We sell handling arms to machine builders, who fit them into their own cells. They keep asking for a six-axis floor robot that carries 125 kg at the flange, and they want to see it run at trade shows first. So I need the arm plus a platform to show it on. Hall owners won't let us drill, so the platform lies loose on the floor and has to stay put. In a customer's machine the arm comes off the platform by crane and is bolted down. We expect to sell 1,200 a year, each with its platform.

What it has to do: reach at least 2.1 m from the base's turning axis to the wrist centre, and turn a bit more than a full circle at the base. Bolted down, I want at least 85°/s on the three main axes and 130°/s at the wrist. Repeatability should be within ±0.25 mm. Tools bolt on to an ISO 9409-1-125 flange. It works in dusty, splashy halls up to 40 °C, so IP64. It runs from our existing 3 x 400 V cabinet: six servo channels, three of 17 A standing and 45 A peak, three of 8 A and 20 A, plus 24 V for brakes and RS-422 for position. At shows it holds a sign about the size of a sheet of paper.

The platform may be 2.6 m long and 2.4 m wide at most, to fit our trucks, and no more than a 125 mm step up. No supply cables lying across the deck, please. Arm and platform together must stay under 1,850 kg for the loading lift. I'd like to build the pair for under €30,000 without the cabinet. Processes and suppliers are up to you.

## Design

**What 125 kg asks of the axes**

1. **Arm lengths.** The shoulder sits 410 mm ahead of the base axis. Link and forearm are 1,000 mm each, with a 45 mm offset at the elbow, so the wrist centre reaches 410 + 1,000 + 1,001 = 2,411 mm. At the required 2.1 m, at shoulder height, the elbow is still bent by about 65°. That keeps the work away from full stretch, where the wrist can't move further out.

2. **Two motor sizes.** A1 to A3 share one 27 N m servo motor and A4 to A6 one of 11 N m, to suit the cabinet's two channel sizes. Six tailored motors would save little mass and cost more to buy and stock. Cycloidal reducers fit the repeatability better than worm gears, which wear into backlash.

| Axis | Ratio | Speed at 3,000 rpm | Rated / peak | Load |
|---|---|---|---|---|
| A1 | 185 | 97°/s | 3,950 / 7,000 N m | acceleration only |
| A2 | 185 | 97°/s | 3,950 / 10,000 N m | about 5,600 N m level |
| A3 | 185 | 97°/s | 3,700 / 5,500 N m | payload 125 x 9.81 x 1.21 = 1,480 N m |
| A4, A5 | 121 | 149°/s | 780 / 1,300 N m | payload 125 x 9.81 x 0.21 = 260 N m |
| A6 | 81 | 222°/s | 410 / 700 N m | off-centre grip |

   The 5,600 N m is an estimate for arm and payload. What is left at A3 to A5 carries the arm's own weight and acceleration.

**Holding up the shoulder**

3. **Counterbalance.** A2's load exceeds its rated torque. A larger motor would not suit the cabinet. A steel spring's force would rise steeply over the 270 mm stroke, or the spring would be long. A hydraulic cylinder with a nitrogen accumulator rises only from 87 to 102 bar. Its rod side has π/4 x (63² - 40²) = 1,860 mm², so it pulls 19 kN. On a 230 mm crank that gives about 4,200 N m with the link level and nothing upright. The motor holds the remaining 1,400 N m.

4. **One-sided link.** A fork would need a second bearing and would enclose the forearm. One A356 link, screwed to the reducers' outputs, leaves the other side free for the motors. At A2, friction under twelve M16 carries 12 x 100 kN x 0.15 x 0.1225 m = 22 kN m against the 10 kN m peak. Hardened washers spread the heads' load on the aluminium.

5. **Iron below, aluminium above.** Base and column are ductile iron: they hold the large reducers and barely add to the moving load. Link, forearm, wrist body and head are A356, because their mass counts at the shoulder.

**Three wrist drives through one forearm**

6. **Motors behind the elbow.** Three 12 kg motors at the wrist would add 36 x 9.81 x 2.0 = 710 N m at the shoulder. Behind the elbow they add about 36 x 9.81 x 0.7 = 250 N m, and balance part of the forearm. They drive three nested C45 shafts of 45, 30 and 15 mm, the inner one directly and the tubes by 1:1 toothed belts.

7. **Past the elbow.** A3's pinion must cross under these shafts. The 45 mm offset leaves 45 - 17.85 - 23 = 4.15 mm between them.

8. **Inside the wrist.** The outer tube drives A4's hollow reducer. Mitre gears and two belts take the other drives to the A5 axis, and a third mitre pair turns A6. The peak motor torque of 1,300 / (121 x 0.8) = 13.4 N m makes 13.4 / 0.035 = 383 N of belt pull on 44-tooth pulleys. A4 also turns the A5 and A6 motors, and A5 the A6 motor; the controller corrects for that.

**More than one turn at the base**

9. **A stop that moves.** A fixed stop of this size would leave 360 - 21 = 339°. Instead, a dog under the column pushes a sliding block against one of two buffers, so A1 turns ±185° and touches at ±187°. Each buffer crushes at 60 kN over 50 mm and takes 3,000 J, against an estimated 2,720 J.

10. **Cables round the neck.** A1's motor and pinion occupy the axis. The harness therefore rolls round the neck in a circular energy chain of 336 mm radius, inside a sheet-steel trough. Hoses carry it on to the link and forearm. No cable passes the wrist.

11. **Two boxes at the rear.** One distributes power; the other holds the board that reads the six resolvers and reports over RS-422. Both have gaskets, and in each an earth lead ends on a metal post that stands on the bare base.

**Standing without a bolt in the floor**

12. **A heavy, wide deck.** Ballast blocks would need handling at every show, so the platform is its own ballast. About 560 kg of steel, mainly 9.53 mm plate on five 100 mm channels, measures 2,360 x 2,140 x 110 mm. About a side edge it resists 560 x 9.81 x 1.07 = 5,880 N m, and about the front edge more. Arm and payload make 5,600 N m about the shoulder, and less about either edge, which lies further out.

13. **Half speed on the platform.** At a friction of 0.3, as bare beams may have, the loose platform resists about 0.3 x 15 kN x 0.86 m = 3.9 kN m of twist, less than A1's 7 kN m peak. There the controller halves each speed and quarters the acceleration. An emergency stop isn't so gentle, so an 8 mm rubber strip is glued under each beam: at a friction of 0.6, and with the weight spread evenly, the strips hold 0.6 x 15 kN x 0.86 m = 7.7 kN m. More of it bears near the arm's foot, which lowers that, so a stop with the arm stretched must show that they grip. For full speed, the base's eight M24 go into a foundation.

14. **Cables below.** The supply rises through a 230 mm hole behind the robot and leaves between the beams.

**Making 1,200 a year within the price**

- Large housings, belt cover and junction boxes: sand-cast round cores, with mainly fits, joint faces and screw seats milled. Milling from solid wastes metal, and die-casting tools for housings this long are hard to pay back at this volume. The patterns need draft, and the milled faces need 3 mm of stock.
- Platform: laser-cut plate and sawn channel, welded. Anchor plates are plasma-cut and tapped.
- Sheet-metal covers and trough: laser-cut, and rolled where curved.
- Long shafts: drawn stock, ground only at the seats.
- Short shafts: turned, or ground from bright bar. Caps and tool flange: turned. Motor plate, bearing bridge and cross carrier: milled from plate or block.
- Gaskets: die-cut.
- Bought: motors with brakes and resolvers, reducers, bearings, belts, mitre gears, buffers, accumulator, chain, connectors, rubber strips and lifting frames.

**Order of assembly and service**

1. Weld the platform outward from its middle beam, then glue the rubber strips under the beams.
2. Fit stop, trough and A1 reducer to the base. Screw the column on from below, then bolt this pedestal down and fit the A1 motor.
3. Add the A2 drive, link and forearm.
4. Build the wrist on a bench, slide its shafts into the forearm and screw it on.
5. Fit belts, motor plate and wrist motors, then the A3 motor. Two hatches give access to the motor belts.
6. Pin the counterbalance empty and fill it with the link upright.
7. Lay the harness, test the earth, fit the covers and zero each axis with its gauge cartridge.

Crush buffers are renewed after a crash.

**Check against the brief**

- Payload 125 kg: met on static torque at every axis, with the load's centre at the flange; endurance to be tested.
- Reach: met, 2,411 mm.
- Full turn: met, 370°.
- Speeds: met by ratio when bolted down, 97°/s and at least 149°/s. Half of that on the platform.
- Repeatability: to be tested.
- Tool flange: met, bolt circle 125 mm, pilot 80 mm.
- IP64: missed at the base, else to be tested. Boxes and drives are sealed, but a slot under the column, 9 mm high over the covers and 20 mm over the rear wall, leaves the chain's trough open to splashes. A rubber lip must close it; how it crosses the 11 mm step from covers to wall, and clears A1's notch pin and gauge, has to be worked out. The gaps between the base's feet, 72 mm high, would let splashes in from below, so a low wall cast with the base closes them. It reaches 9 mm up behind the covers, whose lower edges are set in flange sealant.
- 40 °C and cabinet: not shown for the main cables. Bundled main cores bear 17.1 A against 17 A, but only in air of 40 °C, and the closed trough gets warmer than the hall. Its temperature must be worked out, and thicker or more heat-resistant cores chosen to suit. Wrist cores bear 9.9 A against 8 A. Three motors of each size, 24 V brakes and the RS-422 board match the cabinet; the motors' standing and peak currents must be checked on their data sheets. The warmth of motors and reducers is to be tested.
- Sign: met, 185 x 255 mm, a little under A4.
- Platform size and step: met, 2,360 x 2,140 x 118 mm with the rubber strips.
- Staying put: met at rest; moving at half speed, and in an emergency stop, to be tested. Before that, the brakes' torque must be specified, and the twist and tilt that it causes worked out.
- Cables off the deck: met but for the short rise from the hole to the base.
- Mass: not shown. The specification says 1,545 kg, but a link-by-link estimate gives about 1,690 kg, only 9% under the 1,850 kg allowed, so it must be weighed.
- Crane: open until the lifting frame is drawn, and then for one set pose only, A2 at 25° and A3 at 58°. The crown eyebolt then takes an estimated 910 kg of the 1,200 kg that it bears in a straight pull, so the slings must hang upright. Each arm is to come with a load-tested lifting frame that has a hook straight above each of the three eyebolts.
- €30,000: not costed. Shared motors, sand castings and stock sections serve it. Quotes for 1,200 a year must settle it.

Weak spots: the A2 buffers have only about 4% of energy in hand, so a full-speed stop is missed with a load hung far ahead of the flange, which needs a lower speed. A2 must get buffers with a longer stroke, worked out for such a load, which may cost some of its range; A1's need the same sum. The 15 mm shaft may whirl near 3,190 rpm if its bearings act as plain hinges; that needs a run-up test, and a further support at mid-length if it does. The first forearm castings are X-rayed at the rear rim and A3's stop, where shrinkage is likely. At shows the flange can swing 2.62 m from the base axis, 1.55 m beyond the deck's sides and 1.76 m beyond its front, and the sign reaches further still, so visitors must be kept out by a guard fence, which isn't in the model yet.

The lip under the column, the longer buffers, the lifting frame and the guard fence are not in the model that follows; its release waits for them, for the open sums on cables and brakes, and for the tests.

design.py (build123d, millimetres) builds the pieces and their assembly, and ends with product, the parts list, where each made piece names the folder of its shop programs. Its other words: bodies: what moves as one, the first standing still; joins: how the copies of a body hold; joints: a tree, each at 0 in the pose drawn; holds_by: the pair that keeps a setting, or hand, or load; flexible: thin and springy; stops: copies that meet at the end of a range; loops: pins that close a linkage; couples: gears, screws, belts and cables; followers: pushed along until they touch; cables: drawn only; order: each copy with the way it comes from, and how far; show: about six seconds of the product at work; pushed: stays until it is moved on; yearly: how many are made in a year; spec: the ratings, loads, sizes and flows of such a product; drives: what moves each axis; tools: tool points with their payload; unit: two parts of one bought reducer or screw. Part 1 of 6:

FILE: design.py
"""Six-axis floor robot, 125 kg class, on its exhibition platform."""
import functools
import math
from bisect import bisect
from collections import defaultdict, namedtuple
from itertools import accumulate

from build123d import *


# Every link is drawn with x forward, y to the robot's left and z up.
X, Y, Z = Vector(1, 0, 0), Vector(0, 1, 0), Vector(0, 0, 1)
HERE, FLIP = Location(), Rot(180, 0, 0)
CUT = Mode.SUBTRACT

# ---------------------------------------------------------------- axes
A2_X, A2_Z = 410, 865
LINK, ELBOW_OFFSET, FOREARM, HAND = 1000, 45, 1000, 210
TURN, LEAN, ELBOW, ROLL, BEND, TWIST = 20, 20, 42, 10, -65, -5
RANGES = {"A1": (-185, 185), "A2": (-40, 93), "A3": (-210, 58), "A4": (-350, 350), "A5": (-120, 120), "A6": (-350, 350)}

# ---------------------------------------------------------------- shop sizes
STOCK = 3  # on machined faces of castings
DRAFT, DEEP_DRAFT = 2, 1.2  # the second on tall walls and machined faces
LEAD = 0.8  # lead-in chamfers
SLIP, WIDE_SLIP = 0.04, 0.15  # off a pilot, whose bore is gauged and finished to H7; off what needn't run true
PIN_TIGHT = 0.03  # on a pin that is pressed into a casting
TIGHT, NIP, SHRUNK, DRIVEN = 0.012, 0.03, 0.04, 0.09  # interference: at ball bearings, round a needle cup, round a bush, on a cap
FLOATING, FLOATING_END = 0.02, 1  # on the G7 seat of an outer ring that slides in with its shaft, and behind that ring
KEYED = 0.02  # off a keyed shaft, and on the reducer's input that it slides into
EASY, SET_SCREW_L = 0.04, 6  # gears and pulleys slide on: a key drives each, an M6 set screw holds it
PITCH = {3: 0.5, 4: 0.7, 5: 0.8, 6: 1, 8: 1.25, 10: 1.5, 12: 1.75, 16: 2, 20: 2.5, 24: 3}
CLEAR = {3: 3.4, 4: 4.5, 5: 5.5, 6: 6.6, 8: 9, 10: 11, 12: 13.5, 16: 17.5, 24: 26}
HEAD = {3: (5.5, 2.5), 4: (7, 3), 5: (8.5, 4), 6: (10, 5), 8: (13, 6), 10: (16, 8), 12: (18, 10), 16: (24, 14)}  # ISO 4762: across, key
SPOT = {4: 8, 6: 11, 8: 15, 12: 26, 16: 32, 24: 46}  # from M12 on, for a washer
COUNTERSINK = 11.2  # ISO 10642 M5
PORT_PITCH, PLUG_M = 1.5, 16  # oil ports, DIN 3852-1
WASHER_T = 1.6  # M6
# Under the heads that clamp aluminium to a reducer: 40, 60 and 100 kN of preload press on the casting with 215 MPa at most,
# and friction carries 7, 10 and 22 kN m at A5, A3 and A2.
HARD_WASHERS = {10: (20, 10.5, 2), 12: (24, 13, 2.5), 16: (30, 17, 3)}  # ISO 7089, 300 HV: outside, bore, thickness
DOWELS, DOWEL_PLAY = {10: (18, 12), 6: (9, 7)}, 0.03  # the length that is pressed in, and the length that stands out; on the hole that takes the latter
# A reducer's pilot centres its output, and a round dowel, ISO 8734, the motor plate. Each is clocked by a diamond pin, whose two lands face across the line to that centre
Diamond = namedtuple("Diamond", "piece head land")
DIAMONDS, DIAMOND_ANGLE = {10: Diamond("Dowel 10", 9.9, 3), 6: Diamond("Diamond dowel 6", 5.94, 2)}, 60
# DIN 6885 A. The wrist's shafts carry 14 N m at most, so the thin tubes take the 15 mm shafts' key, short enough to lie beside their needle cups.
KEY_W, KEY_L, SHORT_KEY_L, KEY_SUNK, KEY_ROOM = 5, 20, 14, 3, 2.3
BUFFER_D, BUFFER_L, BUFFER_M, BUFFER_STUD = 56, 45, 12, 20
# A1 to A3 run into buffers that crush at an even force and are then renewed. At full speed, stretched and loaded, and with their rotors, A1 brings 2720 J and A2 2020 J.
Crush = namedtuple("Crush", "d length kn stroke")
BASE_CRUSH, SHOULDER_CRUSH = Crush(50, 80, 60, 50), Crush(BUFFER_D, BUFFER_L, 75, 28)  # 3000 J and 2100 J
ELBOW_CRUSH = SHOULDER_CRUSH._replace(kn=42)  # a softer core, for the forearm's light-alloy stop
OVERRUN = 2  # degrees from the end of a range to its buffer
# Mastering: at an axis' zero the gauge presses the cartridge's pin into a vee on the neighbouring link.
GAUGE_M, GAUGE_REACH, GAUGE_LIFT = 8, 40, 2  # from the cartridge's seat to the notched face; from that face to the pin at rest
NOTCH_DEEP, NOTCH_PIN_D, NOTCH_PIN_L = 1.5, 8, 24
GAUGE_BLOCK, GAUGE_HIGH, GAUGE_BLOCK_SCREWS = (40, 12, 20), 12, [(-14, -6), (14, -6)]
GAUGE_ARM, GAUGE_ARM_NOSE, GAUGE_ARM_SCREWS = (76, 16, 16), 8, [(-47, 0), (-61, 0)]

# ---------------------------------------------------------------- bought drives
Ring = namedtuple("Ring", "circle count m start", defaults=(0,))
Plug = namedtuple("Plug", "thread pitch across out start end")  # circular connectors
SMALL_PLUG, POWER_PLUG, PLUG_THREAD = Plug(23, 1, 28, 17, 16, 72), Plug(40, 1.5, 46, 26, 24, 90), 10
Servo = namedtuple("Servo", "size pilot screws flange barrel length shaft stub key plug cable")
MAIN_MOTOR = Servo(190, 180, Ring(215, 4, 12, 45), 18, 200, 290, 32, 58, 10, POWER_PLUG, 16)
WRIST_MOTOR = Servo(126, 110, Ring(130, 4, 8, 45), 12, 150, 215, 24, 45, 8, SMALL_PLUG, 13.5)
MOTOR_SPIGOT, MOTOR_KEY_HIGH = 4, 3
MOTOR_END_HOLES = [(42, -28), (42, 28)]
# The output face is z = 0; front and seat are the depths of the case flange's two faces; through: the output is bolted from behind.
Reducer = namedtuple("Reducer", "flange body output length front seat case_screws out_screws dowel through sleeve bore ratio")
# A1's bearings take 8 kN m of tilt at full reach and 12.2 kN m as A2 speeds up; this frame allows 15, and twice that in an emergency stop.
BASE_GEAR = Reducer(395, 350, 310, 155, 40, 70, Ring(373, 16, 12, 11.25), Ring(220, 12, 16), Ring(270, 1, 10, 15), True, 56, 0, 185)
MAIN_GEAR = Reducer(370, 325, 285, 140, 40, 70, Ring(348, 16, 12, 11.25), Ring(245, 12, 16), Ring(245, 1, 10, 15), False, 56, 0, 185)
ELBOW_GEAR = Reducer(295, 255, 220, 125, 35, 60, Ring(276, 16, 10, 11.25), Ring(185, 12, 12), Ring(185, 1, 10, 15), False, 56, 0, 185)
ROLL_GEAR = Reducer(225, 190, 170, 80, 44, 68, Ring(208, 16, 8, 11.25), Ring(120, 8, 10, 22.5), Ring(140, 1, 10, 90), True, 62, 45, 121)
BEND_GEAR = Reducer(225, 190, 170, 80, 20, 44, Ring(208, 12, 8, 15), Ring(148, 16, 10, 11.25), Ring(90, 1, 10), False, 40, 15, 121)
TWIST_GEAR = Reducer(190, 155, 135, 65, 14, 32, Ring(173, 12, 8, 15), Ring(100, 6, 8), Ring(100, 1, 6, 30), True, 46, 30, 81)
NOSE_D, NOSE_DEEP = 42, 7  # pilot bore in the output of the A4 and A5 reducers
SLEEVE_REAR, SLEEVE_FRONT = 2, 14  # how far a bored input ends inside its reducer
ROLL_JACKING = Ring(ROLL_GEAR.case_screws.circle, 2, 6, -45)
RECESS = 5  # depth of the pilot that takes a reducer's output
MOTOR_GAP = 140  # from a main motor's flange to its reducer
PINION_MODULE, PINION_TEETH, PINION_FACE, PINION_BACKLASH = 1.5, 20, 24, 0.15  # the backlash allows 0.07 of offset; the two pilots give 0.04
PINION_FROM, PINION_HUB_TO, PINION_COLLAR_TO, PINION_TO, PINION_HUB, PINION_NECK = 8, 70, 155, 196, 46, 25
SPLINE_MOUTH, SPLINE_MOUTH_L, SPLINE_DEEP = 36, 16, 68  # the blind, greased room in a reducer's input
PINION_SEAL_D, PINION_SEAL_AT, CORD, CORD_GROOVE = 31.2, 149, 3, 4  # an O-ring shuts that room
Bearing = namedtuple("Bearing", "bore outside width")
B6002, B6702, B6802, B6806, B6809, B6822 = Bearing(15, 32, 9), Bearing(15, 21, 4), Bearing(15, 24, 5), Bearing(30, 42, 7), Bearing(45, 58, 7), Bearing(110, 140, 16)
# The wrist belts overhang these: at their peak pull the head tube's 6206 takes 1570 N (C 19.5 kN) and the A5 cross shaft's 6202 610 N (7.8 kN), which is 30,000 h at a mean 1000 rpm.
B6006, B6202, B6206, SHAFT_SEAL = Bearing(30, 55, 13), Bearing(15, 35, 11), Bearing(30, 62, 16), Bearing(15, 26, 7)
HK1514, HK3012, CRANK_BEARING = Bearing(15, 21, 14), Bearing(30, 37, 12), Bearing(25, 47, 30)
PIN_BUSH, ROD_BUSH, ROD_SEAL, ROD_WIPER = Bearing(25, 28, 25), Bearing(40, 50, 16), Bearing(40, 50, 7), Bearing(40, 50, 5)
BELT_PITCH, BELT_W, PULLEY_TEETH = 5, 15, 44  # 5MGT: 230 N of pull at the rated torque and 385 N at the peak, half of what jumps a tooth
PULLEY_R = PULLEY_TEETH * BELT_PITCH / (2 * math.pi)
PULLEY_FLANGE, PULLEY_FACE, PULLEY_L, PULLEY_HUB_WALL = 76, 20, 30, 7.5
IDLER_D, IDLER_W, IDLER_THROW, IDLER_SUNK = 40, 20, 3.5, 7

# ---------------------------------------------------------------- platform
DECK_FRONT, DECK_SEAM, DECK_REAR, DECK_W, DECK_T = 860, -520, -1500, 2140, 9.53  # two plates, to suit the laser's table
BEAM_H, BEAM_W, BEAM_T, BEAMS = 100, 50, 6, 5
GRIP_T = 8  # the rubber strips under the beams, which keep the loose platform from turning in an emergency stop
DECK_HOLE, DECK_HOLE_AT = 230, (-830, 280)
ANCHOR_T, ANCHOR_R, ANCHOR_FROM = 25.4, (375, 480), 56
CROSS_RIB_X, CROSS_RIB_T, CROSS_RIB_PLAY = 150, 9.53, 2  # two rows of ribs lead the sideways tilt from the anchor plates into all five beams
FOOT_CIRCLE, FOOT_SPREAD = 878, 13

# ---------------------------------------------------------------- base
A1_Z = 470  # the A1 reducer's output face
BASE_TOP = A1_Z - BASE_GEAR.seat
FOOT_R, FOOT_T, LUG_R, LUG_T, LUG_ARC, SOLE_H = 440, 22, 472, 32, 42, 3
BELL_R, NECK_R, BASE_WALL = 300, 205, 12
COVER_R, COVER_T, COVER_Z, COVER_ARC = 395, 1.9, (95, 466), 148
COVER_SCREW_Z, COVER_EDGE = (175, 290, 405), 2.5
LEG_T, LEG_H, LEG_ARC, REAR_ARC, POST_ARC, PILLAR_H, BASE_RIB_T = 18, 120, 56, 80, 16, 455, 17  # each at its foot
KERB_T, KERB_H = 12, COVER_Z[0] + 9  # a low wall closes the gaps between the legs and reaches up behind the covers, with flange sealant between
# A1's trailing stop: a dog under the column pushes a block by its horn along a curved slot, from one buffer to the other, so that the column turns more than once.
# A steel guide holds the block down, so the dog can't pass it; a buffer is spent at 199 degrees, 6 before the chain runs out
STOP_ANGLE, STOP_R, DOG_Z, STOP_W, STOP_PLAY = -45, 249, 425, 36, 0.2
SLOT_W, SLOT_DEEP, SLOT_CORNER, SLOT_FLOOR, SLOT_END, LEDGE_W = 56, 54, 9, 14, 25, 94
HORN_W, HORN_TOP, HORN_ARC = 34, 458, 10.5  # the angle from the dog's middle to the block's, as they touch
STOP_TRAVEL = RANGES["A1"][1] + OVERRUN - 180 + HORN_ARC  # to each side
BASE_CRUSH_ARC, CRUSH_FOOT, CRUSH_THREAD = 42, (36, 4), 14  # each buffer lies across the radius at this angle
STOP_GUIDE_T, STOP_GUIDE_W, STOP_SCREW_SPAN, STOP_SCREW_ARCS = 9.53, 90, 74, range(-40, 41, 16)
A1_GAUGE_ANGLE, A1_GAUGE_R, A1_NOTCH_Z = 167, COVER_R - 3, PILLAR_H + 2
# The harness rolls round the neck in a circular energy chain, whose links lock when it lies level. It runs in a welded trough: drum and wall keep both legs on their circle,
# the lower leg lies on the trays, and the upper one on a shelf wherever the bend never comes, so that it spans 600 at most
CHAIN_D, CHAIN_BORE, CHAIN_R, CHAIN_FROM, CHAIN_TO, CHAIN_LEGS, CHAIN_HUNG = 64, 56, 336, 257, 298, 246, 460  # its ends' angles on base and column, and its two legs together in degrees
CHAIN_HIGH, CHAIN_END_X, CHAIN_END_W, CHAIN_END_T, CHAIN_SCREWS = 37, (-10, 14, 44), 58, 6, [(0, -15), (0, 15)]
CHAIN_END_TOE = 3  # degrees that the moving end is turned inward, to pass the edge of the trough's wall
TROUGH_R, TROUGH_T, TRAY_T, TRAYS = (301, 372), 1.52, 4.76, (-45, 45, 135)  # the faces that guide the chain
TROUGH_Z, SHELF_T, SHELF_TOP, SHELF_HOLE = (LEG_H + TRAY_T, PILLAR_H), 3.04, CHAIN_HUNG - CHAIN_HIGH - CHAIN_D / 2 - 2, 16
TROUGH_WALL, TROUGH_SHELF, TROUGH_WINDOW, TROUGH_WINDOW_Z, TROUGH_SEAM = (36, 252), (234, 128), (202, 86), (150, 330), 255  # middles and arcs; the cables come in from the boxes by the window
BOX_X, BOX_Y, BOX_Z = -402, 68, 338
BOX_W, BOX_H, BOX_D, BOX_WALL, BOX_R, LID_T = 128, 195, 80, 6, 9, 4.76
GASKET_T, GASKET_FITTED = 2, WASHER_T  # a washer in the gasket under each of a box's screws limits the squeeze
BOX_SCREWS = [(u, v) for u in (-60, 50) for v in (-38, 38)]
LID_SCREWS = [(u, v) for u in (-87, 87) for v in (-54, 54)]
BOX_WAY, BOX_WAY_AT = 50, (-60, 0)
EARTH_AT, EARTH_POST_D, EARTH_POST_L, LUG_SHEET = (82, 0), 12, 10, 1  # the post stands on the bare iron, through gasket and box
SIGNAL_D, WAY_SPREAD, BRANCH_SPREAD = 7, (16, 11), 12  # the resolvers' cables; the radii at which the cables pass the boxes' seals and the disc's
CHAIN_SPREAD, HOSE_SPREAD = (15.5, 22.8), (10.5, 16.3)  # and at which power and signal cables lie in the chain and the hoses
Inlet = namedtuple("Inlet", "length hood window screws gland cable")  # rectangular connectors
POWER_INLET, DATA_INLET = Inlet(140, 120, 112, 130, 42, 28), Inlet(93, 73, 65, 83, 38, 18)  # sizes 24 B and 10 B
HAN_W, HAN_H, HOOD_H, HAN_WINDOW, HAN_SCREWS = 43, 29, 72, 35, 32
HOOD_SCREWS, HOOD_EAR = [(0, v) for v in (-31, 31)], 8
BOARD_L, BOARD_W, BOARD_T, BOARD_AT, STANDOFF = 104, 96, 1.6, 23, 15
BOARD_HOLES = [(u, v) for u in (-47, 47) for v in (-43, 43)]
BOARD_SOCKETS, BOARD_INLET, SOCKET_H = [(u, v) for v in (41, -41) for u in (-27, 0, 27)], (-44, 21), 7
TERMINAL_AT, TERMINAL_W, TERMINAL_L, TERMINAL_H, INSERT_DEEP = 20, 32, 90, 30, 18
EARTH_RAIL_AT, EARTH_RAIL_W, EARTH_RAIL_H = 46, 10, 15  # on the terminal block's plate
EARTH_WAYS, EARTH_WAY_PITCH, EARTH_WAY_D, EARTH_WAY_DEEP = 8, 8, 3.6, 10  # one conductor in each
SOCKET_WAY, POST_WAY = 5, 3  # the ways of the power socket's lead and the post's; the motors' earth cores take the other six
EARTH_LEAD_D, EARTH_BEND = 5, 18  # H07V-K 6 mm2, green-yellow; the radius at which it runs into a lug

# ---------------------------------------------------------------- column
DISC_R, DISC_Z, DISC_T, HUB_R, HUB_TOP = 450, 475, 16, 178, 513
DISC_PARTING = DISC_Z + DISC_T / 2
DRUM_R, DRUM_FACE, DRUM_WALL, DRUM_TOE, DRUM_FLOOR, DRUM_WEB = 266, 190, 15, 345, 508, (-12, 4)
LINK_Y = -165  # the output faces of the A2 and A3 reducers
DRUM_BACK = LINK_Y + MAIN_GEAR.seat
A1_SEAT, A2_SEAT = A1_Z + MOTOR_GAP, LINK_Y + MAIN_GEAR.length + MOTOR_GAP
DRUM_RIBS, RIB_T = (0, 45, 90, 135, 180, 205, 228, 248, 270, 315), 13
DRUM_LUGS, DRUM_LUG_R, DRUM_LUG_D = (35, 129, -74), 282, 42  # degrees forward of upright
DRUM_PAD_R, DRUM_PAD, DRUM_STOP_T, RIB_BLEND = 272, (46, 30), 44, 6
RIM_PAD_R, RIM_PAD, DRUM_BOSSES, DRUM_BOSS_Y = 263, (60, 44), ((108, 48), (-108, -48)), 80
MOTOR_WAY = 150
WALL_PLAN = [(170, 191), (-153, 191, 155), (-330, -166), (-303, -166), (-138, 167, 131), (170, 167)]  # at its foot
WALL_SIDE = [(175, 848), (-5, 726, 40), (-90, 726, 200), (-335, 812), (-335, 482), (175, 482)]
WALL_WINDOW = [(-15, 626, 8), (48, 626, 8), (10, 686, 8), (-15, 686, 8)]
WALL_LIP, WALL_BOSSES, WALL_BOSS_Y, GAUGE_FRAME = (20, 7), ((105, 765), (-48, 590)), 202, (70, 48, 14)
WALL_RIB_W, RIM_HOLE_R = 20, 252
# Three upright threads take DIN 580 eyebolts, of 1200 kg each: one in the drum's crown, two in a flat on the tub's rear wall.
# The robot is craned with A2 at 25 and A3 at 58 degrees; its centre of mass then lies between them, and the crown takes 910 kg.
EYE_M, EYE_THREAD, EYE_BOSS_D, EYE_BOSS_L, CROWN_EYE, WALL_EYES, WALL_EYE_Z = 20, 33, 40, 48, (A2_X, -20), [(-269, -70), (-205, 60)], 795
BALANCE_Y, PIVOT_X, PIVOT_Z, CRANK = -227, -400, 790, 230
EAR_R, EAR_GAP, EAR_T, EAR_BOSS, EAR_BOSS_D, EAR_FOOT = 48, 100, 22, 5, 66, (-300, -120)
HARNESS_HOLE, HARNESS_ANGLE, BRANCH_ANGLE, DRUM_WAY = 56, 280, 264, (110, 690)
TIE_TOP, TIE_KNEE, TIE_END, TIE_WINDOW, TIE_WAY = 630, 90, (160, -76), 46, (-85, 575)  # the rib that takes the counterbalance's pull from its ears to the drum

# ---------------------------------------------------------------- link: rows are (along, x0, x1, y0, y1, fullness)
LINK_ROWS = [(40, -158, 158, -289, -165, 6), (300, -132, 132, -289, -165, 6), (560, -114, 114, -287, -167, 6), (820, -98, 98, -285, -169, 6), (970, -96, 96, -285, -169, 6)]
LINK_WALL, LINK_OUT, LINK_FLOOR = 16, -295, 28
LINK_HUBS = ((0, 172, 144, MAIN_GEAR), (LINK, 134, 110, ELBOW_GEAR))  # height, outer and inner radius, reducer
LINK_BOSSES = [(85, 420), (78, 570), (-70, 420)]
CRANK_R, CRANK_T = 38, 29
# A lug beside each hub carries two buffers, which the drum's and the forearm's stops press end on
A2_STOP_R, A3_STOP_R, BUFFER_Y, BUFFER_LUG_W, BUFFER_LUG_Y, BUFFER_LUG_PAD, STOP_Y = 226, 192, -134, 56, -104, 30, -160
LINK_COVER_T, GROMMET_HOLE, HOSE_D, BUNDLE_D, BUNDLE_Y, HUB_CLIP_AT = 1.9, 56, 46, 40, -236, 56

# ---------------------------------------------------------------- forearm, about its centre line: rows are (x, z0, z1, y0, y1, fullness)
ARM_REAR, ARM_END, ARM_WALL = -160, 566, 10
ARM_ROWS = [(ARM_REAR - STOCK, -246, 246, -90, 90, 7), (-85, -244, 240, -91, 91, 6), (-20, -234, 196, -92, 92, 5), (70, -190, 152, -93, 93, 4.5),
            (170, -148, 128, -95, 95, 4), (300, -114, 110, -99, 99, 3.2), (400, -104, 104, -102, 102, 2.2), (450, -103, 103, -103, 103, 2)]
ARM_TUBE_R, ARM_TUBE_FROM, ARM_RIM = 108, 432, (124, 452, 24)
A3_SEAT, ARM_SIDE = LINK_Y + ELBOW_GEAR.length + MOTOR_GAP, LINK_Y + ELBOW_GEAR.seat
ARM_PAD_X, ARM_PAD_Z, ARM_PAD_L, ARM_PAD_W = 285, 152, 104, 96
ARM_PORT_X, ARM_PORT_Y, ARM_CAP_D, ARM_PORT_D = 350, 104, 108, 90
ARM_STOP_T, ARM_LUMP_Z, ARM_LUMP_L = 20, -232, 50
HATCH_W, HATCH_T, HATCH_WAY, HATCH_SCREWS = 96, 1.9, 80, [(u, v) for u in (-38, 38) for v in (-38, 38)]  # over each motor belt
UPPER_HATCH_AT, LOWER_HATCH_AT = (-92, -93, 155), (-88, 0, -247)
PLATE_T, PLATE_L, PLATE_W, MOTOR_PITCH = 20, 610, 180, 187.5
MOTOR_X = ARM_REAR - PLATE_T
PLATE_RECESS, PULLEY_WAY = MOTOR_SPIGOT + 2, 80  # under each motor's pilot the plate is only as open as its pulley needs, so that it lies on the housing's rim all round
PLATE_SCREWS, PLATE_DOWELS = [(u, v) for u in (-190, -95, 0, 95, 190) for v in (-74, 74)], [(-142, -74), (142, 74)]
GUARD_T, GUARD_W, GUARD_HALF, GUARD_HIGH, GUARD_SCREW = 3.04, 100, 258, 228, (285, 30)
# The drive line
INNER_D, MIDDLE_D, OUTER_D = 15, 30, 45
COUPLING_FROM, COUPLING_TO, COUPLING_D = 6, 70, 42  # from the motor's flange
SHAFT_GAP = 2  # between the A5 motor's shaft and the inner shaft, which slides in the coupling
INNER_FROM, MIDDLE_FROM, OUTER_FROM = MOTOR_X + WRIST_MOTOR.stub + SHAFT_GAP, -108, -76
BRIDGE_X, BRIDGE_T, POST_Z, POST_Y, POST_D, POST_SUNK = -44, 14, 90, -10, 20, 3
IDLER_POST, IDLER_GROOVE, IDLER_TRAVEL = (16, 20), 2, 6

# ---------------------------------------------------------------- wrist, about its centre: rows are (x, y0, y1, z0, z1, fullness)
A4_X = ARM_END + ROLL_GEAR.seat - FOREARM  # the A4 reducer's output face
WRIST_ROWS = [(A4_X - RECESS - STOCK, -92, 92, -92, 92, 2), (-320, -92, 92, -92, 92, 2.1), (-258, -94, 98, -91, 91, 2.8), (-216, -97, 130, -91, 91, 4),
              (-172, -100, 157, -90, 90, 6), (-120, -100, 162, -90, 90, 7), (-15, -100, 162, -89, 89, 7)]
WRIST_WALL, FORK_R, FORK_LEFT, FORK_OUT, FORK_RIGHT = 11, 93, 120, 165, -88
FORK_THROAT = [(150, 130), (-215, 130), (-157, 62, 40), (-124, 32, 30)]  # the upper half of the room that the head swings in
FORK_POCKET, FORK_POCKET_AT = (70, 22, 11), (-105, 141, -70)  # under the left arm
CASE_FLOOR, CASE_RIM, CASE_REAR_R, CASE_WALL, BELT_COVER_H, BELT_COVER_SEAT = -106, -152, 75, 15, 29, 12
A6_CROSS, A5_CROSS = -280, -200  # where the two shafts turn to the side
NECK_PORT_Y, NECK_CAP_D, NECK_PORT_D, A5_CAP_D, A5_SUNK = 98, 86, 68, 112, 11
NECK_BOSS_D = 106  # inside the neck, it backs the cap's spot face where that cuts into the sloping wall
WINDOW_D, CARRIER_D, CARRIER_T = 82, 112, 8
SEAL_SEAT, SEAL_WAY = SHAFT_SEAL.width + 1, 22  # behind each inner bearing a lip seal keeps the grease from the belts
MITRE_MODULE, MITRE_TEETH, MITRE_TOE, MITRE_BACK, MITRE_HUB, MITRE_FRONT, MITRE_BACKLASH = 3.5, 20, 0.76, 58, 44, 30.5, 0.05
GEAR_ROOM, SHIM_T = MITRE_BACK + 4, 0.5  # from the apex to a bearing's face; the gear's nose bears on the inner ring through a shim, which sets the mesh
MITRE_NOSE, MITRE_RECESS = {INNER_D: 19, MIDDLE_D: 33.6}, 4  # the gears of the larger bore have a bearing's seat in their face
A6_BELT_Y, A5_BELT_Y, IDLER_BOSS_D = -130, -152, 20  # each idler stands on a cast boss
# Each belt is a few teeth too long for its pulleys, so that it goes on by hand; an idler, along and aside of the line of centres, takes that up.
Belt = namedtuple("Belt", "span length along aside")
MOTOR_BELT, A5_BELT, A6_BELT = Belt(MOTOR_PITCH, 600, 97.5, 35), Belt(-A5_CROSS, 635, 111.5, 19.5), Belt(-A6_CROSS, 785, 111.5, 31)
HEAD_RIGHT, TRUNNION_SPIGOT, TRUNNION_SCREWS = -84, 80, Ring(95, 6, 6)
A6_X = 192  # the A6 reducer's output face
HEAD_LEFT, HEAD_FRONT = FORK_LEFT - BEND_GEAR.seat, A6_X - TWIST_GEAR.seat
RING_D, RING_X, RING_SCREW_X, RING_SCREWS = 204, (162, 194), 170, (60, 180, 300)
A4_GAUGE_X, A5_NOTCH_Y, A6_GAUGE_X, NECK_PLUG_AT = A4_X + 12, 110, 200, (-270, 20, -90)
HEAD_FLAT_X, HEAD_FLAT_W, HEAD_FLAT_Z = (128, 158), 60, 97.5
WRIST_BUFFER_D, WRIST_BUFFER_L, WRIST_BUFFER_STUD, WRIST_BUFFER_UP = 20, 6, 8, 17  # up the throat's slope from its knee
FLANGE_D, FLANGE_PILOT, FLANGE_SUNK, TOOL_SCREWS = 160, 80, 8, Ring(125, 12, 10)  # ISO 9409-1-125; the first place is the dowel's
FLANGE_RELIEF, A5_CAP_SCREWS, A5_CAP_JACKING, A5_CAP_SEAT = 108, Ring(96, 2, 4, 135), Ring(96, 2, 5, 45), 4  # two screws hold the A5 cap, two more push it out
HOLDER_T, HOLDER_STEM, HOLDER_L = 10, 30, 62
PANEL_W, PANEL_H, PANEL_T, PANEL_FROM, PANEL_BELOW, PANEL_SCREWS = 185, 255, 6.35, 24, 58, (35, 52)

# ---------------------------------------------------------------- counterbalance, along its rod from the rear pivot
# Oil on the rod's side (1860 mm2) stands at 87 bar with the link upright and at 102 bar fully forward: 4200 N m against the 5600 N m of arm and payload.
# With A2's buffer spent, at 102 degrees, the piston is still 21 short of the gland.
PIN_D, EYE_W = 25, 88
BARREL_D, BARREL_BORE, BARREL_X = 95, 63, (40, 418)
BARREL_MOUTH, BARREL_LEAD, GLAND_RING, GLAND_RECESS = 65.5, 4, (66, 2), 1.6  # a lead-in of 17 degrees for the piston's seal, inside the O-ring's recess
GLAND_X, GLAND_W, GLAND_TOP, GLAND_SCREWS, GALLERY_X = (400, 472), 106, 190, Ring(82, 6, 8, 30), 432  # 6.75 of wall lies between the gallery and the barrel's seat
# From the oil outward: the bush, a land, the seal in its groove, the cover's spigot, the wiper
GLAND_ROOM_D, BUSH_FROM, SEAL_X, SEAL_COVER_T, WIPER_X = 56, 444, (462.5, 470.5), 6, 478
ROD_D, ROD_THREAD, ROD_BEVEL, PISTON_L, PISTON_HOME = 40, 24, 4, 40, 50
GUIDE_RING, GUIDE_RINGS, GLIDE_RING, GLIDE_ROOT, GLIDE_AT = Bearing(60, BARREL_BORE, 5.6), (4, 30), Bearing(56.8, BARREL_BORE, 4), 52, 18
RELIEF_D, RELIEF_L, PISTON_SEAL_D = 19.6, 6, 24.5  # an O-ring in the thread's relief keeps the oil from the piston's thread
CLEVIS_L, CLEVIS_W, CLEVIS_R = 95, 78, 30
FLASK_D, FLASK_X, FLASK_Z, FLASK_PORT, FLASK_STUD = 168, (72, 365), 142, 26, 16
DIAL_D, DIAL_PORT, DIAL_AT = 50, 12, 100
STRAP_W, STRAP_X = 60, 32
SHORTEST = math.hypot(A2_X - PIVOT_X, A2_Z - PIVOT_Z) - CRANK
CRANK_ANGLE = math.degrees(math.atan2(A2_Z - PIVOT_Z, A2_X - PIVOT_X))  # the rod pulls through the axis when the link is upright
CRANK_AT = (-CRANK * math.cos(math.radians(CRANK_ANGLE)), -CRANK * math.sin(math.radians(CRANK_ANGLE)))


# ================================================================ places and sketches
def on(origin, normal, x=None):
    """A place whose z points along normal."""
    return Location(Plane(origin, x_dir=x or (Z if abs(normal.X) > 0.9 else X), z_dir=normal))


def up(z):
    return Pos(0, 0, z)


def side_view(y):
    """A place in which a sketch's corners are (x, z)."""
    return on((0, y, 0), -Y)


def polar(r, angle):
    return r * math.cos(math.radians(angle)), r * math.sin(math.radians(angle))


def ring(at, screws):
    return [at * Pos(*polar(screws.circle / 2, screws.start + 360 * k / screws.count)) for k in range(screws.count)]


def grid(at, spots):
    return [at * Pos(u, v) for u, v in spots]


def radial(angle, r, z):
    """A place on an upright cylinder, facing out."""
    return on((*polar(r, angle), z), Vector(*polar(1, angle)), Z)


def quartered(corners):
    """The corners of a sketch that is symmetric both ways, from those of its first quarter."""
    return [(su * u, sv * v, *r) for su, sv in ((1, 1), (-1, 1), (-1, -1), (1, -1)) for u, v, *r in corners[::su * sv]]


def outline(points, at=HERE):
    """A closed sketch; a third number rounds that corner."""
    with BuildSketch() as sketch:
        with BuildLine():
            Polyline(*[p[:2] for p in points], close=True)
        make_face()
        for p in points:
            if len(p) > 2:
                fillet(sketch.vertices().sort_by_distance((*p[:2], 0))[0], p[2])
    return sketch.face().moved(at)


def hull(circles, at=HERE):
    """A sketch drawn taut round circles (x, y, r), listed anticlockwise; one with a negative r presses in from outside."""
    sides = [math.degrees(math.atan2(b[1] - a[1], b[0] - a[0]) - math.acos((a[2] - b[2]) / math.dist(a[:2], b[:2]))) for a, b in zip(circles, circles[1:] + circles[:1])]
    spot = lambda k, angle: Vector(*circles[k % len(circles)][:2]) + Vector(*polar(circles[k % len(circles)][2], angle))
    with BuildSketch() as sketch:
        with BuildLine():
            for k, angle in enumerate(sides):
                ThreePointArc(spot(k, sides[k - 1]), spot(k, sides[k - 1] + ((angle - sides[k - 1]) % 360 - 360 * (circles[k][2] < 0)) / 2), spot(k, angle))
                Line(spot(k, angle), spot(k + 1, angle))
        make_face()
    return sketch.face().moved(at)


def oblong(w, h, r, at=HERE):
    with BuildSketch() as sketch:
        if w == h == 2 * r:
            Circle(r)
        elif h == 2 * r:
            SlotOverall(w, h)
        else:
            RectangleRounded(w, h, r)
    return sketch.face().moved(at)


def disc(d, at=HERE):
    return oblong(d, d, d / 2, at)


def curved_bar(w, corner, middle, arc, reach, at=HERE):
    """A piece of a ring, about +x. Its ends are parallel to the radii at +-arc, and lie reach beyond them."""
    with BuildSketch() as bar:
        Circle(middle + w / 2)
        Circle(middle - w / 2, mode=CUT)
        add(outline([(0, 0), polar(4 * middle, -arc), (4 * middle, 0), polar(4 * middle, arc)], Pos(-reach / math.sin(math.radians(arc)), 0)), mode=Mode.INTERSECT)
        fillet([v for v in bar.vertices() if abs(v.Y) > 1], corner)
    return bar.face().moved(at)


def raise_(sketch, at, amount, taper=0, mode=Mode.ADD):
    """Extrudes a sketch along the z of a place."""
    way = Plane(at).z_dir * math.copysign(1, amount)
    extrude(sketch if sketch.normal_at().dot(way) > 0 else -sketch, abs(amount), taper=taper, mode=mode)


def half_section(profile, at=HERE):
    """(diameter, z) corners, ready to be revolved."""
    return outline([(p[0] / 2, *p[1:]) for p in profile], at * Location(Plane.XZ))


def spin(profile, at=HERE, mode=Mode.ADD):
    revolve(half_section(profile, at), Axis(at.position, Plane(at).z_dir), mode=mode)


def tube(outer, inner, z0, z1):
    return [(inner, z0), (outer, z0), (outer, z1), (inner, z1)]


def boss(d, z0, z1, edge=3):
    """A drafted round boss that narrows from z0 to d at z1."""
    return [(0, z0), (d + 2 * abs(z1 - z0) * math.tan(math.radians(DRAFT)), z0), (d, z1, edge) if edge else (d, z1), (0, z1)]


def steps(*lands, inside=False):
    """A turned contour from lands (diameter, z0, z1) in rising z; every outer corner gets a lead-in."""
    way, points = -1 if inside else 1, []
    for k, (d, z0, z1) in enumerate(lands):
        for z, other, into in ((z0, lands[k - 1] if k else None, 1), (z1, lands[k + 1] if k + 1 < len(lands) else None, -1)):
            size = min(0.5, (z1 - z0) / 4) if d and (other is None or way * (d - other[0]) > 2.5) else 0
            points += [(d - way * 2 * size, z), (d, z + into * size)][::into] if size else [(d, z)]
    return points


# ================================================================ machined features
# Drilled: kind is drill, flat (a counterbore or spot face), ream, fit (reamed to its floor), tap, port (a fine thread) or sink (countersunk); it starts "above" over its place.
Drilled = namedtuple("Drilled", "at d depth kind above", defaults=("drill", 0))
# Milled: a round or oblong pocket whose floor is at its place; band: how wide the metal in it is; mouth: the height of a fit's lead-in.
Milled = namedtuple("Milled", "at w above band mouth h r", defaults=(0, 0, 0, 0))
# Curved: a curved pocket whose floor is at its place; bar holds the sizes of its outline.
Curved = namedtuple("Curved", "at bar above")
# Notch: a vee of 90 degrees along its place's x.
Notch = namedtuple("Notch", "at length")
# Turned: outer and inner contours in rising z, grooves (root diameter, z0, z1) and outside threads (diameter, z0, z1).
Turned = namedtuple("Turned", "outside inside grooves threads", defaults=((), (), ()))


def drilled(places, d, depth, kind="drill", above=0):
    return [Drilled(at, d, depth, kind, above) for at in places]


def tapped(places, m, depth, above=0):
    return drilled(places, m, depth, "tap", above)


def sunk(places, m, through, above):
    """Clearance holes under spot faces; each place is where the head bears."""
    return drilled(places, SPOT[m], 0, "flat", above) + drilled(places, CLEAR[m], through + 1)


def bearing_seat(face, bearing):
    return Milled(face * up(-bearing.width), bearing.outside - TIGHT, bearing.width, 0, bearing.width)


def through_bore(face, d, thick, fit=False):
    return Milled(face * up(-thick - 1), d, thick + 1, 0, (thick + 1) * fit)


def dowel_hole(at, d):
    return Drilled(at, d, DOWELS[d][0] + 1, "ream")


def output_dowel(gear, output):
    """The hole in the piece that lies on a reducer's output; output is that face's place."""
    return dowel_hole(ring(output, gear.dowel)[0] * FLIP, gear.dowel.m)


def tap_pitch(m, kind="tap"):
    return PORT_PITCH if kind == "port" else PITCH[m]


def tap_drill(m, kind="tap"):
    return round(m - tap_pitch(m, kind) + 0.01, 1)


def pilot_hole(d, depth, kind):
    """Diameter and depth of what the drill makes before a tap or reamer follows."""
    if kind in ("tap", "port"):
        return tap_drill(d, kind), depth + 3 * tap_pitch(d, kind)
    return (round(2 * d - 1) / 2 if d > 13 else round(d - 0.2, 1), depth + 2 * (kind == "ream")) if kind in ("ream", "fit") else (d, depth)


def cutter(feature):
    """The room that a feature takes out of its piece."""
    with BuildPart() as room:
        if isinstance(feature, Milled):
            _, w, above, _, mouth, h, r = feature
            if h:
                extrude(oblong(w, h, r), above)
            else:
                spin([(0, 0), (w, 0), *([(w, mouth - LEAD), (w + 2 * LEAD, mouth), (w + 2 * LEAD, mouth + 0.01)] if mouth else [(w, above)]), (0, mouth + 0.01 if mouth else above)])
        elif isinstance(feature, Curved):
            extrude(curved_bar(*feature.bar), feature.above, dir=Z)
        elif isinstance(feature, Notch):
            extrude(outline([(0, -NOTCH_DEEP), (2 * NOTCH_DEEP, NOTCH_DEEP), (-2 * NOTCH_DEEP, NOTCH_DEEP)], Location(Plane.YZ)), feature.length / 2, both=True)
        else:
            _, d, depth, kind, above = feature
            core, end = pilot_hole(d, depth, kind)
            point = 0 if kind == "flat" else core / 2 / math.tan(math.radians(70))
            mouth = [(COUNTERSINK, above), (d, above - (COUNTERSINK - d) / 2)] if kind == "sink" else [(d, above)]
            spin([(0, above), *mouth, (d, -depth), *([(core, -depth), (core, -end)] if end != depth else []), (0, -end - point)])
    return room.part


def machine(features):
    """Cuts features of one size together, in the order listed."""
    sizes = defaultdict(list)
    for feature in features:
        sizes[type(feature)(None, *feature[1:])].append(feature.at)
    for feature, places in sizes.items():
        room = cutter(feature)
        add([room.moved(at) for at in places], mode=CUT)


def turn(shape):
    """Revolves a Turned description and cuts its grooves."""
    spin([*shape.outside, *(shape.inside[::-1] or [(0, shape.outside[-1][1]), (0, shape.outside[0][1])])])
    for root, z0, z1 in shape.grooves:
        spin(tube(max(d for d, _ in shape.outside) + 2, root, z0, z1), mode=CUT)


def key_length(d):
    return KEY_L if d == INNER_D else SHORT_KEY_L


def key_seat(d, z):
    """A keyway in a shaft's +x side, centred at z."""
    return Milled(on((d / 2 - KEY_SUNK, 0, z), X), key_length(d), KEY_SUNK + 1, h=KEY_W, r=KEY_W / 2)


def hub_keyway(width, reach, z0, z1):
    extrude(outline([(0, -width / 2), (reach, -width / 2), (reach, width / 2), (0, width / 2)], up(z0)), z1 - z0, dir=Z, mode=CUT)


def strap(points, t, width):
    """A bent strip along y, whose middle runs through (x, z) points; its inner bend radius is one thickness."""
    path = [Vector(p) for p in points]
    ways = [(b - a).normalized() for a, b in zip(path, path[1:])]
    sides = [[], []]
    for k, p in enumerate(path):
        a, b = ways[max(k - 1, 0)], ways[min(k, len(ways) - 1)]
        out, left = Z.cross(a + b) / (1 + a.dot(b)), a.cross(b).Z
        for side, sign in zip(sides, (1, -1)):
            corner = p + out * (sign * t / 2)
            side.append((corner.X, corner.Y, t if sign * left > 0 else 2 * t) if abs(left) > 1e-6 else (corner.X, corner.Y))
    extrude(outline(sides[0] + sides[1][::-1], Location(Plane.XZ)), width / 2, both=True)


# ================================================================ lofted bodies
def section(x, y0, y1, z0, z1, n, slope):
    """The outline across X at x. n: 2 an ellipse, 6 nearly square. Both halves lean in from the parting by slope."""
    y, half, mid, edges = (y0 + y1) / 2, (y1 - y0) / 2, (z0 + z1) / 2, []
    for high in (z1 - mid, z0 - mid):
        lean, turns = slope * abs(high), [k * math.pi / 400 for k in range(401)]
        rise = [abs(math.sin(t)) ** (2 / n) if 0 < k < 400 else 0 for k, t in enumerate(turns)]
        fine = [Vector(x, y + (half - lean * r) * math.copysign(abs(math.cos(t)) ** (2 / n), math.cos(t)), mid + high * r) for t, r in zip(turns, rise)]
        run = [0, *accumulate((b - a).length for a, b in zip(fine, fine[1:]))]
        spots = [(bisect(run, s := run[-1] * k / 16) - 1, s) for k in range(1, 16)]
        points = [fine[0], *(fine[i] + (fine[i + 1] - fine[i]) * ((s - run[i]) / (run[i + 1] - run[i])) for i, s in spots), fine[-1]]
        ways = [Vector(0, -lean, way * high).normalized() * (run[-1] / 16) for way in (1, -1)]
        edges.append(Edge.make_spline(points, ways, parameters=list(range(17)), scale=False))
    return Wire(edges)


def even(rows, count=16):
    """Rows at even steps, on curves that pass through the given ones and never overshoot them."""
    gaps = [b[0] - a[0] for a, b in zip(rows, rows[1:])]
    rates = [[(v - u) / h for u, v in zip(a, b)] for a, b, h in zip(rows, rows[1:], gaps)]
    slopes = [rates[0], *([2 * p * q / (p + q) if p * q > 0 else 0 for p, q in zip(a, b)] for a, b in zip(rates, rates[1:])), rates[-1]]
    out = []
    for i in range(count):
        s, k = i * sum(gaps) / (count - 1), 0
        while k < len(gaps) - 1 and s > gaps[k]:
            s, k = s - gaps[k], k + 1
        t, h = s / gaps[k], gaps[k]
        out.append([(1 + 2 * t) * (1 - t) ** 2 * a + t * (1 - t) ** 2 * h * p + t * t * (3 - 2 * t) * b + t * t * (t - 1) * h * q for a, b, p, q in zip(rows[k], rows[k + 1], slopes[k], slopes[k + 1])])
    return out


def body(rows, wall=0, at=Plane.XY):
    """A smooth solid along X through rows (x, y0, y1, z0, z1, n); with wall, the room inside it."""
    rows = even(rows)
    near = [(rows[max(k - 1, 0)], rows[min(k + 1, len(rows) - 1)]) for k in range(len(rows))]
    rows = [(r[0], *(r[i] + wall * math.hypot(1, (b[i] - a[i]) / (b[0] - a[0])) * (1 if i % 2 else -1) for i in range(1, 5)), r[5]) for r, (a, b) in zip(rows, near)]
    return Solid.make_loft([at * section(*r, math.tan(math.radians(1.5))) for r in rows])


# ================================================================ platform
FOOT_BOLTS = [Pos(*polar(FOOT_CIRCLE / 2, 90 * k + side * FOOT_SPREAD)) for k in range(4) for side in (-1, 1)]
ANCHOR_HOLES = tapped([at for at in FOOT_BOLTS if at.position.Y > 0], 24, ANCHOR_T + 7)


def deck(x0, x1):
    return outline([(x0, -DECK_W / 2), (x1, -DECK_W / 2), (x1, DECK_W / 2), (x0, DECK_W / 2)])


def make_front_deck():
    with BuildPart() as plate:
        extrude(deck(DECK_SEAM, DECK_FRONT), DECK_T, dir=Z)
        with Locations(*FOOT_BOLTS):
            Hole(CLEAR[24] / 2)
    return plate.part


def make_rear_deck():
    with BuildPart() as plate:
        extrude(deck(DECK_REAR, DECK_SEAM), DECK_T, dir=Z)
        with Locations(DECK_HOLE_AT):
            Hole(DECK_HOLE / 2)
    return plate.part


def make_beam():
    half = [(BEAM_H / 2, 0), (BEAM_H / 2, BEAM_W), (BEAM_H / 2 - BEAM_T, BEAM_W), (BEAM_H / 2 - BEAM_T, BEAM_T)]
    with BuildPart() as beam:
        extrude(outline(half + [(-u, v) for u, v in half[::-1]]), (DECK_FRONT - DECK_REAR) / 2, both=True)
    return beam.part


def anchor_blank():
    with BuildSketch() as blank:
        Circle(ANCHOR_R[1])
        Circle(ANCHOR_R[0], mode=CUT)
        split(bisect_by=Plane.ZX.offset(ANCHOR_FROM))
    return blank.face()


def make_anchor_plate():
    with BuildPart() as plate:
        extrude(anchor_blank(), ANCHOR_T, dir=-Z)
        machine(ANCHOR_HOLES)
    return plate.part


BAY = (DECK_W - BEAM_T) / (BEAMS - 1)  # from web to web

def cross_rib(bay):
    """x runs outward from the platform's middle, y up to the deck's underside. Each end is notched where a beam's flanges may meet it."""
    ends = (bay * BAY + BEAM_T / 2, (bay + 1) * BAY - BEAM_T / 2)
    near, far = (math.sqrt(r ** 2 - (CROSS_RIB_X + side * CROSS_RIB_T / 2) ** 2) - side * CROSS_RIB_PLAY for r, side in zip(ANCHOR_R, (1, -1)))
    with BuildPart() as rib:
        with BuildSketch():
            add(outline([(ends[0], -BEAM_H), (ends[1], -BEAM_H), (ends[1], 0), (ends[0], 0)]))
            with Locations(*[(u, v) for u in ends[bay:] for v in (0, -BEAM_H)]):
                Rectangle(2 * (BEAM_W - BEAM_T + CROSS_RIB_PLAY), 2 * BEAM_T, mode=CUT)
            with Locations(((near + far) / 2, 0)):
                Rectangle(far - near, 2 * ANCHOR_T, mode=CUT)
        extrude(amount=CROSS_RIB_T, dir=Z)
    return rib.part


def make_inner_rib():
    return cross_rib(0)


def make_outer_rib():
    return cross_rib(1)


# ================================================================ base
BOXES = [on((BOX_X, side * BOX_Y, BOX_Z), -X) for side in (1, -1)]  # power, data
COVER_SCREWS = [radial(side * angle, COVER_R, z) for side in (1, -1) for angle in (0.2 + COVER_EDGE, 0.2 + COVER_ARC - COVER_EDGE) for z in COVER_SCREW_Z]
BASE_SOLES = [Milled(on((*polar(LUG_R - 62, 90 * k), 0), -Z, Vector(*polar(1, 90 * k + 90))), 380, STOCK, h=170, r=26) for k in range(4)]
BASE_SEAT = [Milled(up(BASE_TOP), 2 * NECK_R + 8, STOCK, 45), Milled(up(BASE_TOP - 48), BASE_GEAR.body, 48, STOCK + 2, 48), *tapped(ring(up(BASE_TOP), BASE_GEAR.case_screws), 12, 24)]
BASE_BOLT_HOLES = drilled([at * Rot(180, 0, 0) for at in FOOT_BOLTS], CLEAR[24], LUG_T + 1, "flat")
BASE_SPOT_FACES = drilled([at * up(LUG_T - 2) for at in FOOT_BOLTS], SPOT[24], 0, "flat", 4)
BASE_PAD = Milled(on((BOX_X, 0, BOX_Z), -X), BOX_H + 10, STOCK, h=2 * BOX_Y + BOX_W + 10, r=2)
LEDGE, SLOT_REACH = Rot(0, 0, STOP_ANGLE) * up(BASE_TOP), BASE_CRUSH.length / 2
SLOT = (SLOT_W, SLOT_CORNER, STOP_R, BASE_CRUSH_ARC, SLOT_REACH)
BASE_BUFFERS = [LEDGE * Rot(0, 0, side * BASE_CRUSH_ARC) * on((STOP_R - 1, side * SLOT_REACH, -SLOT_DEEP / 2), Y * -side, Z) for side in (1, -1)]
BASE_BUFFER_HEADS = [at * up(-SLOT_END) * FLIP for at in BASE_BUFFERS]
STOP_SCREWS = [Pos(*polar(STOP_R + side * STOP_SCREW_SPAN / 2, angle)) for side in (-1, 1) for angle in STOP_SCREW_ARCS]
LEDGE_CUTS = [Curved(LEDGE, (LEDGE_W + 8, 12, STOP_R, BASE_CRUSH_ARC, SLOT_REACH + SLOT_END + 12), STOCK), Curved(LEDGE * up(-SLOT_DEEP), SLOT, SLOT_DEEP),
              *[Milled(at * on((-12, 0, 11), X, Y), 44, SLOT_DEEP / 2 + 12, h=22, r=10) for at in BASE_BUFFER_HEADS], *tapped([LEDGE * at for at in STOP_SCREWS], 8, 19)]
A1_NOTCH = Rot(0, 0, A1_GAUGE_ANGLE) * Pos(A1_GAUGE_R, 0, A1_NOTCH_Z)
TRAY_SCREWS = [Pos(*polar(CHAIN_R, side * (45 - FOOT_SPREAD))) for side in (-1, 1)]
CHAIN_START = Rot(0, 0, CHAIN_FROM) * on((CHAIN_R, 0, LEG_H), Z, Y)
BASE_SIDE_HOLES = [
    *tapped(COVER_SCREWS, 6, LEG_T + 4), *tapped([at for box in BOXES for at in grid(box, [*BOX_SCREWS, EARTH_AT])], 6, 13),
    *tapped([Rot(0, 0, angle) * up(LEG_H) * at for angle in TRAYS for at in TRAY_SCREWS], 5, 14), *tapped(grid(CHAIN_START, CHAIN_SCREWS), 6, 13),
    *drilled(BASE_BUFFER_HEADS, CLEAR[8], SLOT_END + 1),
    Drilled(A1_NOTCH * up(PILLAR_H - A1_NOTCH_Z), NOTCH_PIN_D, NOTCH_PIN_L - 1, "fit"),
]


def sector(profile, angle, arc, mode=Mode.ADD):
    revolve(half_section(profile, Rot(0, 0, angle - arc / 2)), Axis.Z, arc, mode=mode)


NECK_Z = BASE_TOP - 50


@functools.cache
def bell_core():
    bore = BASE_GEAR.body - 2 * STOCK
    with BuildPart() as core:
        spin([(0, -40), (2 * (BELL_R - BASE_WALL) - 6, -40), (2 * (BELL_R - BASE_WALL), SOLE_H), (2 * (NECK_R - BASE_WALL) + 12, NECK_Z - 16, 10), (bore, NECK_Z + 6), (bore, BASE_TOP + STOCK), (bore - 6, BASE_TOP + 45), (0, BASE_TOP + 45)])
    return core.part


def ring_piece(r0, r1, angle, arc, z):
    with BuildSketch() as piece:
        Circle(r1)
        Circle(r0, mode=CUT)
        add(outline([(0, 0), polar(2 * r1, -arc / 2), polar(2 * r1, arc / 2)]), mode=Mode.INTERSECT)
    return piece.face().moved(Rot(0, 0, angle) * up(z))


BASE_WAYS = [box * Pos(*BOX_WAY_AT) for box in BOXES]
PILLARS = ((0, POST_ARC), (180, REAR_ARC))


def pillar(angle, arc, reach):
    raise_(ring_piece(COVER_R - LEG_T - 3, reach, angle, arc, SOLE_H), HERE, PILLAR_H - SOLE_H, DEEP_DRAFT)


@functools.cache
def base_outside():
    with BuildPart() as rib:  # from a leg to the bell
        raise_(outline([(200, -BASE_RIB_T / 2), (COVER_R, -BASE_RIB_T / 2), (COVER_R, BASE_RIB_T / 2), (200, BASE_RIB_T / 2)], up(12)), HERE, LEG_H + 60, DEEP_DRAFT)
        extrude(outline([(BELL_R - 54, 12), (COVER_R - 6, 12), (COVER_R - 6, LEG_H), (BELL_R - 14, LEG_H, 20), (BELL_R - 54, LEG_H + 60)], side_view(0)), BASE_RIB_T, both=True, mode=Mode.INTERSECT)
    with BuildPart() as pillars:  # the front post and the rear wall; their outer faces carry the covers and stay upright
        for angle, arc in PILLARS:
            pillar(angle, arc, COVER_R + 12)
        spin(tube(2 * COVER_R, 0, 0, PILLAR_H + 1), mode=Mode.INTERSECT)
    with BuildPart() as lug:
        raise_(ring_piece(COVER_R - 12, LUG_R, 0, LUG_ARC, SOLE_H), HERE, LUG_T - SOLE_H, DRAFT)
        fillet(lug.faces().sort_by(Axis.Z)[-1].edges().sort_by(Axis.X)[-1], 5)
        raise_(ring_piece(COVER_R - 12, LUG_R, 0, LUG_ARC, SOLE_H), HERE, -SOLE_H - STOCK, 5)
    with BuildPart() as base:
        # Foot ring, bell and neck, with the trailing stop's ledge
        spin([(0, SOLE_H), (2 * FOOT_R, SOLE_H), (2 * FOOT_R - 2, FOOT_T, 4), (2 * BELL_R, FOOT_T + 2, 14), (2 * NECK_R + 8, NECK_Z, 40), (2 * NECK_R, BASE_TOP + STOCK), (0, BASE_TOP + STOCK)])
        raise_(curved_bar(LEDGE_W, 5, STOP_R, BASE_CRUSH_ARC, SLOT_REACH + SLOT_END + STOCK + 1, LEDGE * up(-SLOT_DEEP - SLOT_FLOOR)), HERE, SLOT_DEEP + SLOT_FLOOR + STOCK, DEEP_DRAFT)
        raise_(curved_bar(SLOT_W - 2 * STOCK, SLOT_CORNER, STOP_R, BASE_CRUSH_ARC, SLOT_REACH - STOCK, LEDGE * up(STOCK)), HERE, -SLOT_DEEP, DEEP_DRAFT, CUT)
        for angle in range(0, 360, 90):
            add([lug.part.moved(Rot(0, 0, angle)), *(rib.part.moved(Rot(0, 0, angle + side * FOOT_SPREAD)) for side in (-1, 1))])
            raise_(ring_piece(COVER_R - LEG_T, COVER_R + 1.5, angle, LEG_ARC, 10), HERE, LEG_H - 10, DEEP_DRAFT)
        add(pillars.part)
        kerb, lean = 2 * COVER_R + 2.6, 2 * (KERB_H - 10) * math.tan(math.radians(DEEP_DRAFT))
        spin([(kerb - 2 * KERB_T, 10), (kerb, 10), (kerb - lean, KERB_H), (kerb - 2 * KERB_T + lean, KERB_H)])
        # The pad for the junction boxes, and the boss of A1's notch
        half, low = BOX_Y + BOX_W / 2 + 2, BOX_Z - BOX_H / 2 - 2
        extrude(outline([(BOX_X - STOCK, -half, 4), (-364, -half), (-386, -60), (-386, 60), (-364, half), (BOX_X - STOCK, half, 4)], up(low)), BOX_H + 4, dir=Z)
        spin(boss(NOTCH_PIN_D + 8, -NOTCH_PIN_L - 6, PILLAR_H - A1_NOTCH_Z, 0), A1_NOTCH)
    return base.part


@functools.cache
def base_casting():
    with BuildPart() as base:
        add(base_outside())
        add(bell_core(), mode=CUT)
        for at in BASE_WAYS:
            spin(tube(BOX_WAY, 0, -50, 10), at, CUT)
    return base.part


def make_base():
    with BuildPart() as base:
        add(base_casting())
        machine(BASE_SOLES + BASE_BOLT_HOLES + BASE_SEAT + BASE_SPOT_FACES + [BASE_PAD] + LEDGE_CUTS + BASE_SIDE_HOLES)
    return base.part


def make_base_cover():
    with BuildPart() as cover:
        sector(tube(2 * (COVER_R + COVER_T), 2 * COVER_R, *COVER_Z), 0, COVER_ARC)
        machine(drilled([radial(side * (COVER_ARC / 2 - COVER_EDGE), COVER_R, z) for side in (-1, 1) for z in COVER_SCREW_Z], CLEAR[6], 1, "flat", 4))
    return cover.part


TRAY_HOLES = drilled([up(TRAY_T) * at for at in TRAY_SCREWS], CLEAR[5], TRAY_T + 1, "sink")


def tray_blank():
    return ring_piece(TROUGH_R[0] - 2, TROUGH_R[1] + 2, 0, 89.8, 0)


def make_chain_tray():
    with BuildPart() as tray:
        extrude(tray_blank(), TRAY_T, dir=Z)
        machine(TRAY_HOLES)
    return tray.part


def make_trough_drum():
    with BuildPart() as drum_:
        spin(tube(2 * TROUGH_R[0], 2 * (TROUGH_R[0] - TROUGH_T), *TROUGH_Z))
        sector(tube(2 * TROUGH_R[1], 2 * NECK_R, *TROUGH_WINDOW_Z), *TROUGH_WINDOW, CUT)
    return drum_.part


def make_trough_wall():
    with BuildPart() as wall:
        sector(tube(2 * (TROUGH_R[1] + TROUGH_T), 2 * TROUGH_R[1], *TROUGH_Z), *TROUGH_WALL)
    return wall.part


def make_trough_shelf():
    with BuildPart() as shelf:
        sector(tube(2 * TROUGH_R[1], 2 * TROUGH_R[0], 0, SHELF_T), *TROUGH_SHELF)
        with Locations(Rot(0, 0, TRAYS[0]) * TRAY_SCREWS[0]):  # for the driver
            Hole(SHELF_HOLE / 2)
    return shelf.part


# The block's ends meet the buffers squarely, and its horn's flanks the dog's.
STOP_BODY = (SLOT_W - 2 * STOP_PLAY, 2, STOP_R, BASE_CRUSH_ARC - STOP_TRAVEL, -SLOT_REACH)
STOP_HORN = (HORN_W, 2, STOP_R, HORN_ARC, -STOP_W / 2)
STOP_BLOCK_Z = (STOP_PLAY - SLOT_DEEP, -STOP_PLAY, HORN_TOP - BASE_TOP)  # foot, shoulder and top, from the ledge


def make_trailing_stop():
    foot, shoulder, top = STOP_BLOCK_Z
    with BuildPart() as block:
        extrude(curved_bar(*STOP_BODY, up(foot)), shoulder - foot, dir=Z)
        extrude(curved_bar(*STOP_HORN, up(shoulder)), top - shoulder, dir=Z)
    return block.part


STOP_GUIDE_HOLES = drilled([up(STOP_GUIDE_T) * at for at in STOP_SCREWS], CLEAR[8], STOP_GUIDE_T + 1)


def stop_guide_blank():
    with BuildSketch() as blank:
        add(curved_bar(STOP_GUIDE_W, 5, STOP_R, BASE_CRUSH_ARC, SLOT_REACH + SLOT_END - 3))
        add(curved_bar(HORN_W + 2, 3, STOP_R, BASE_CRUSH_ARC, 0), mode=CUT)
    return blank.face()


def make_stop_guide():
    with BuildPart() as guide:
        extrude(stop_guide_blank(), STOP_GUIDE_T, dir=Z)
        machine(STOP_GUIDE_HOLES)
    return guide.part
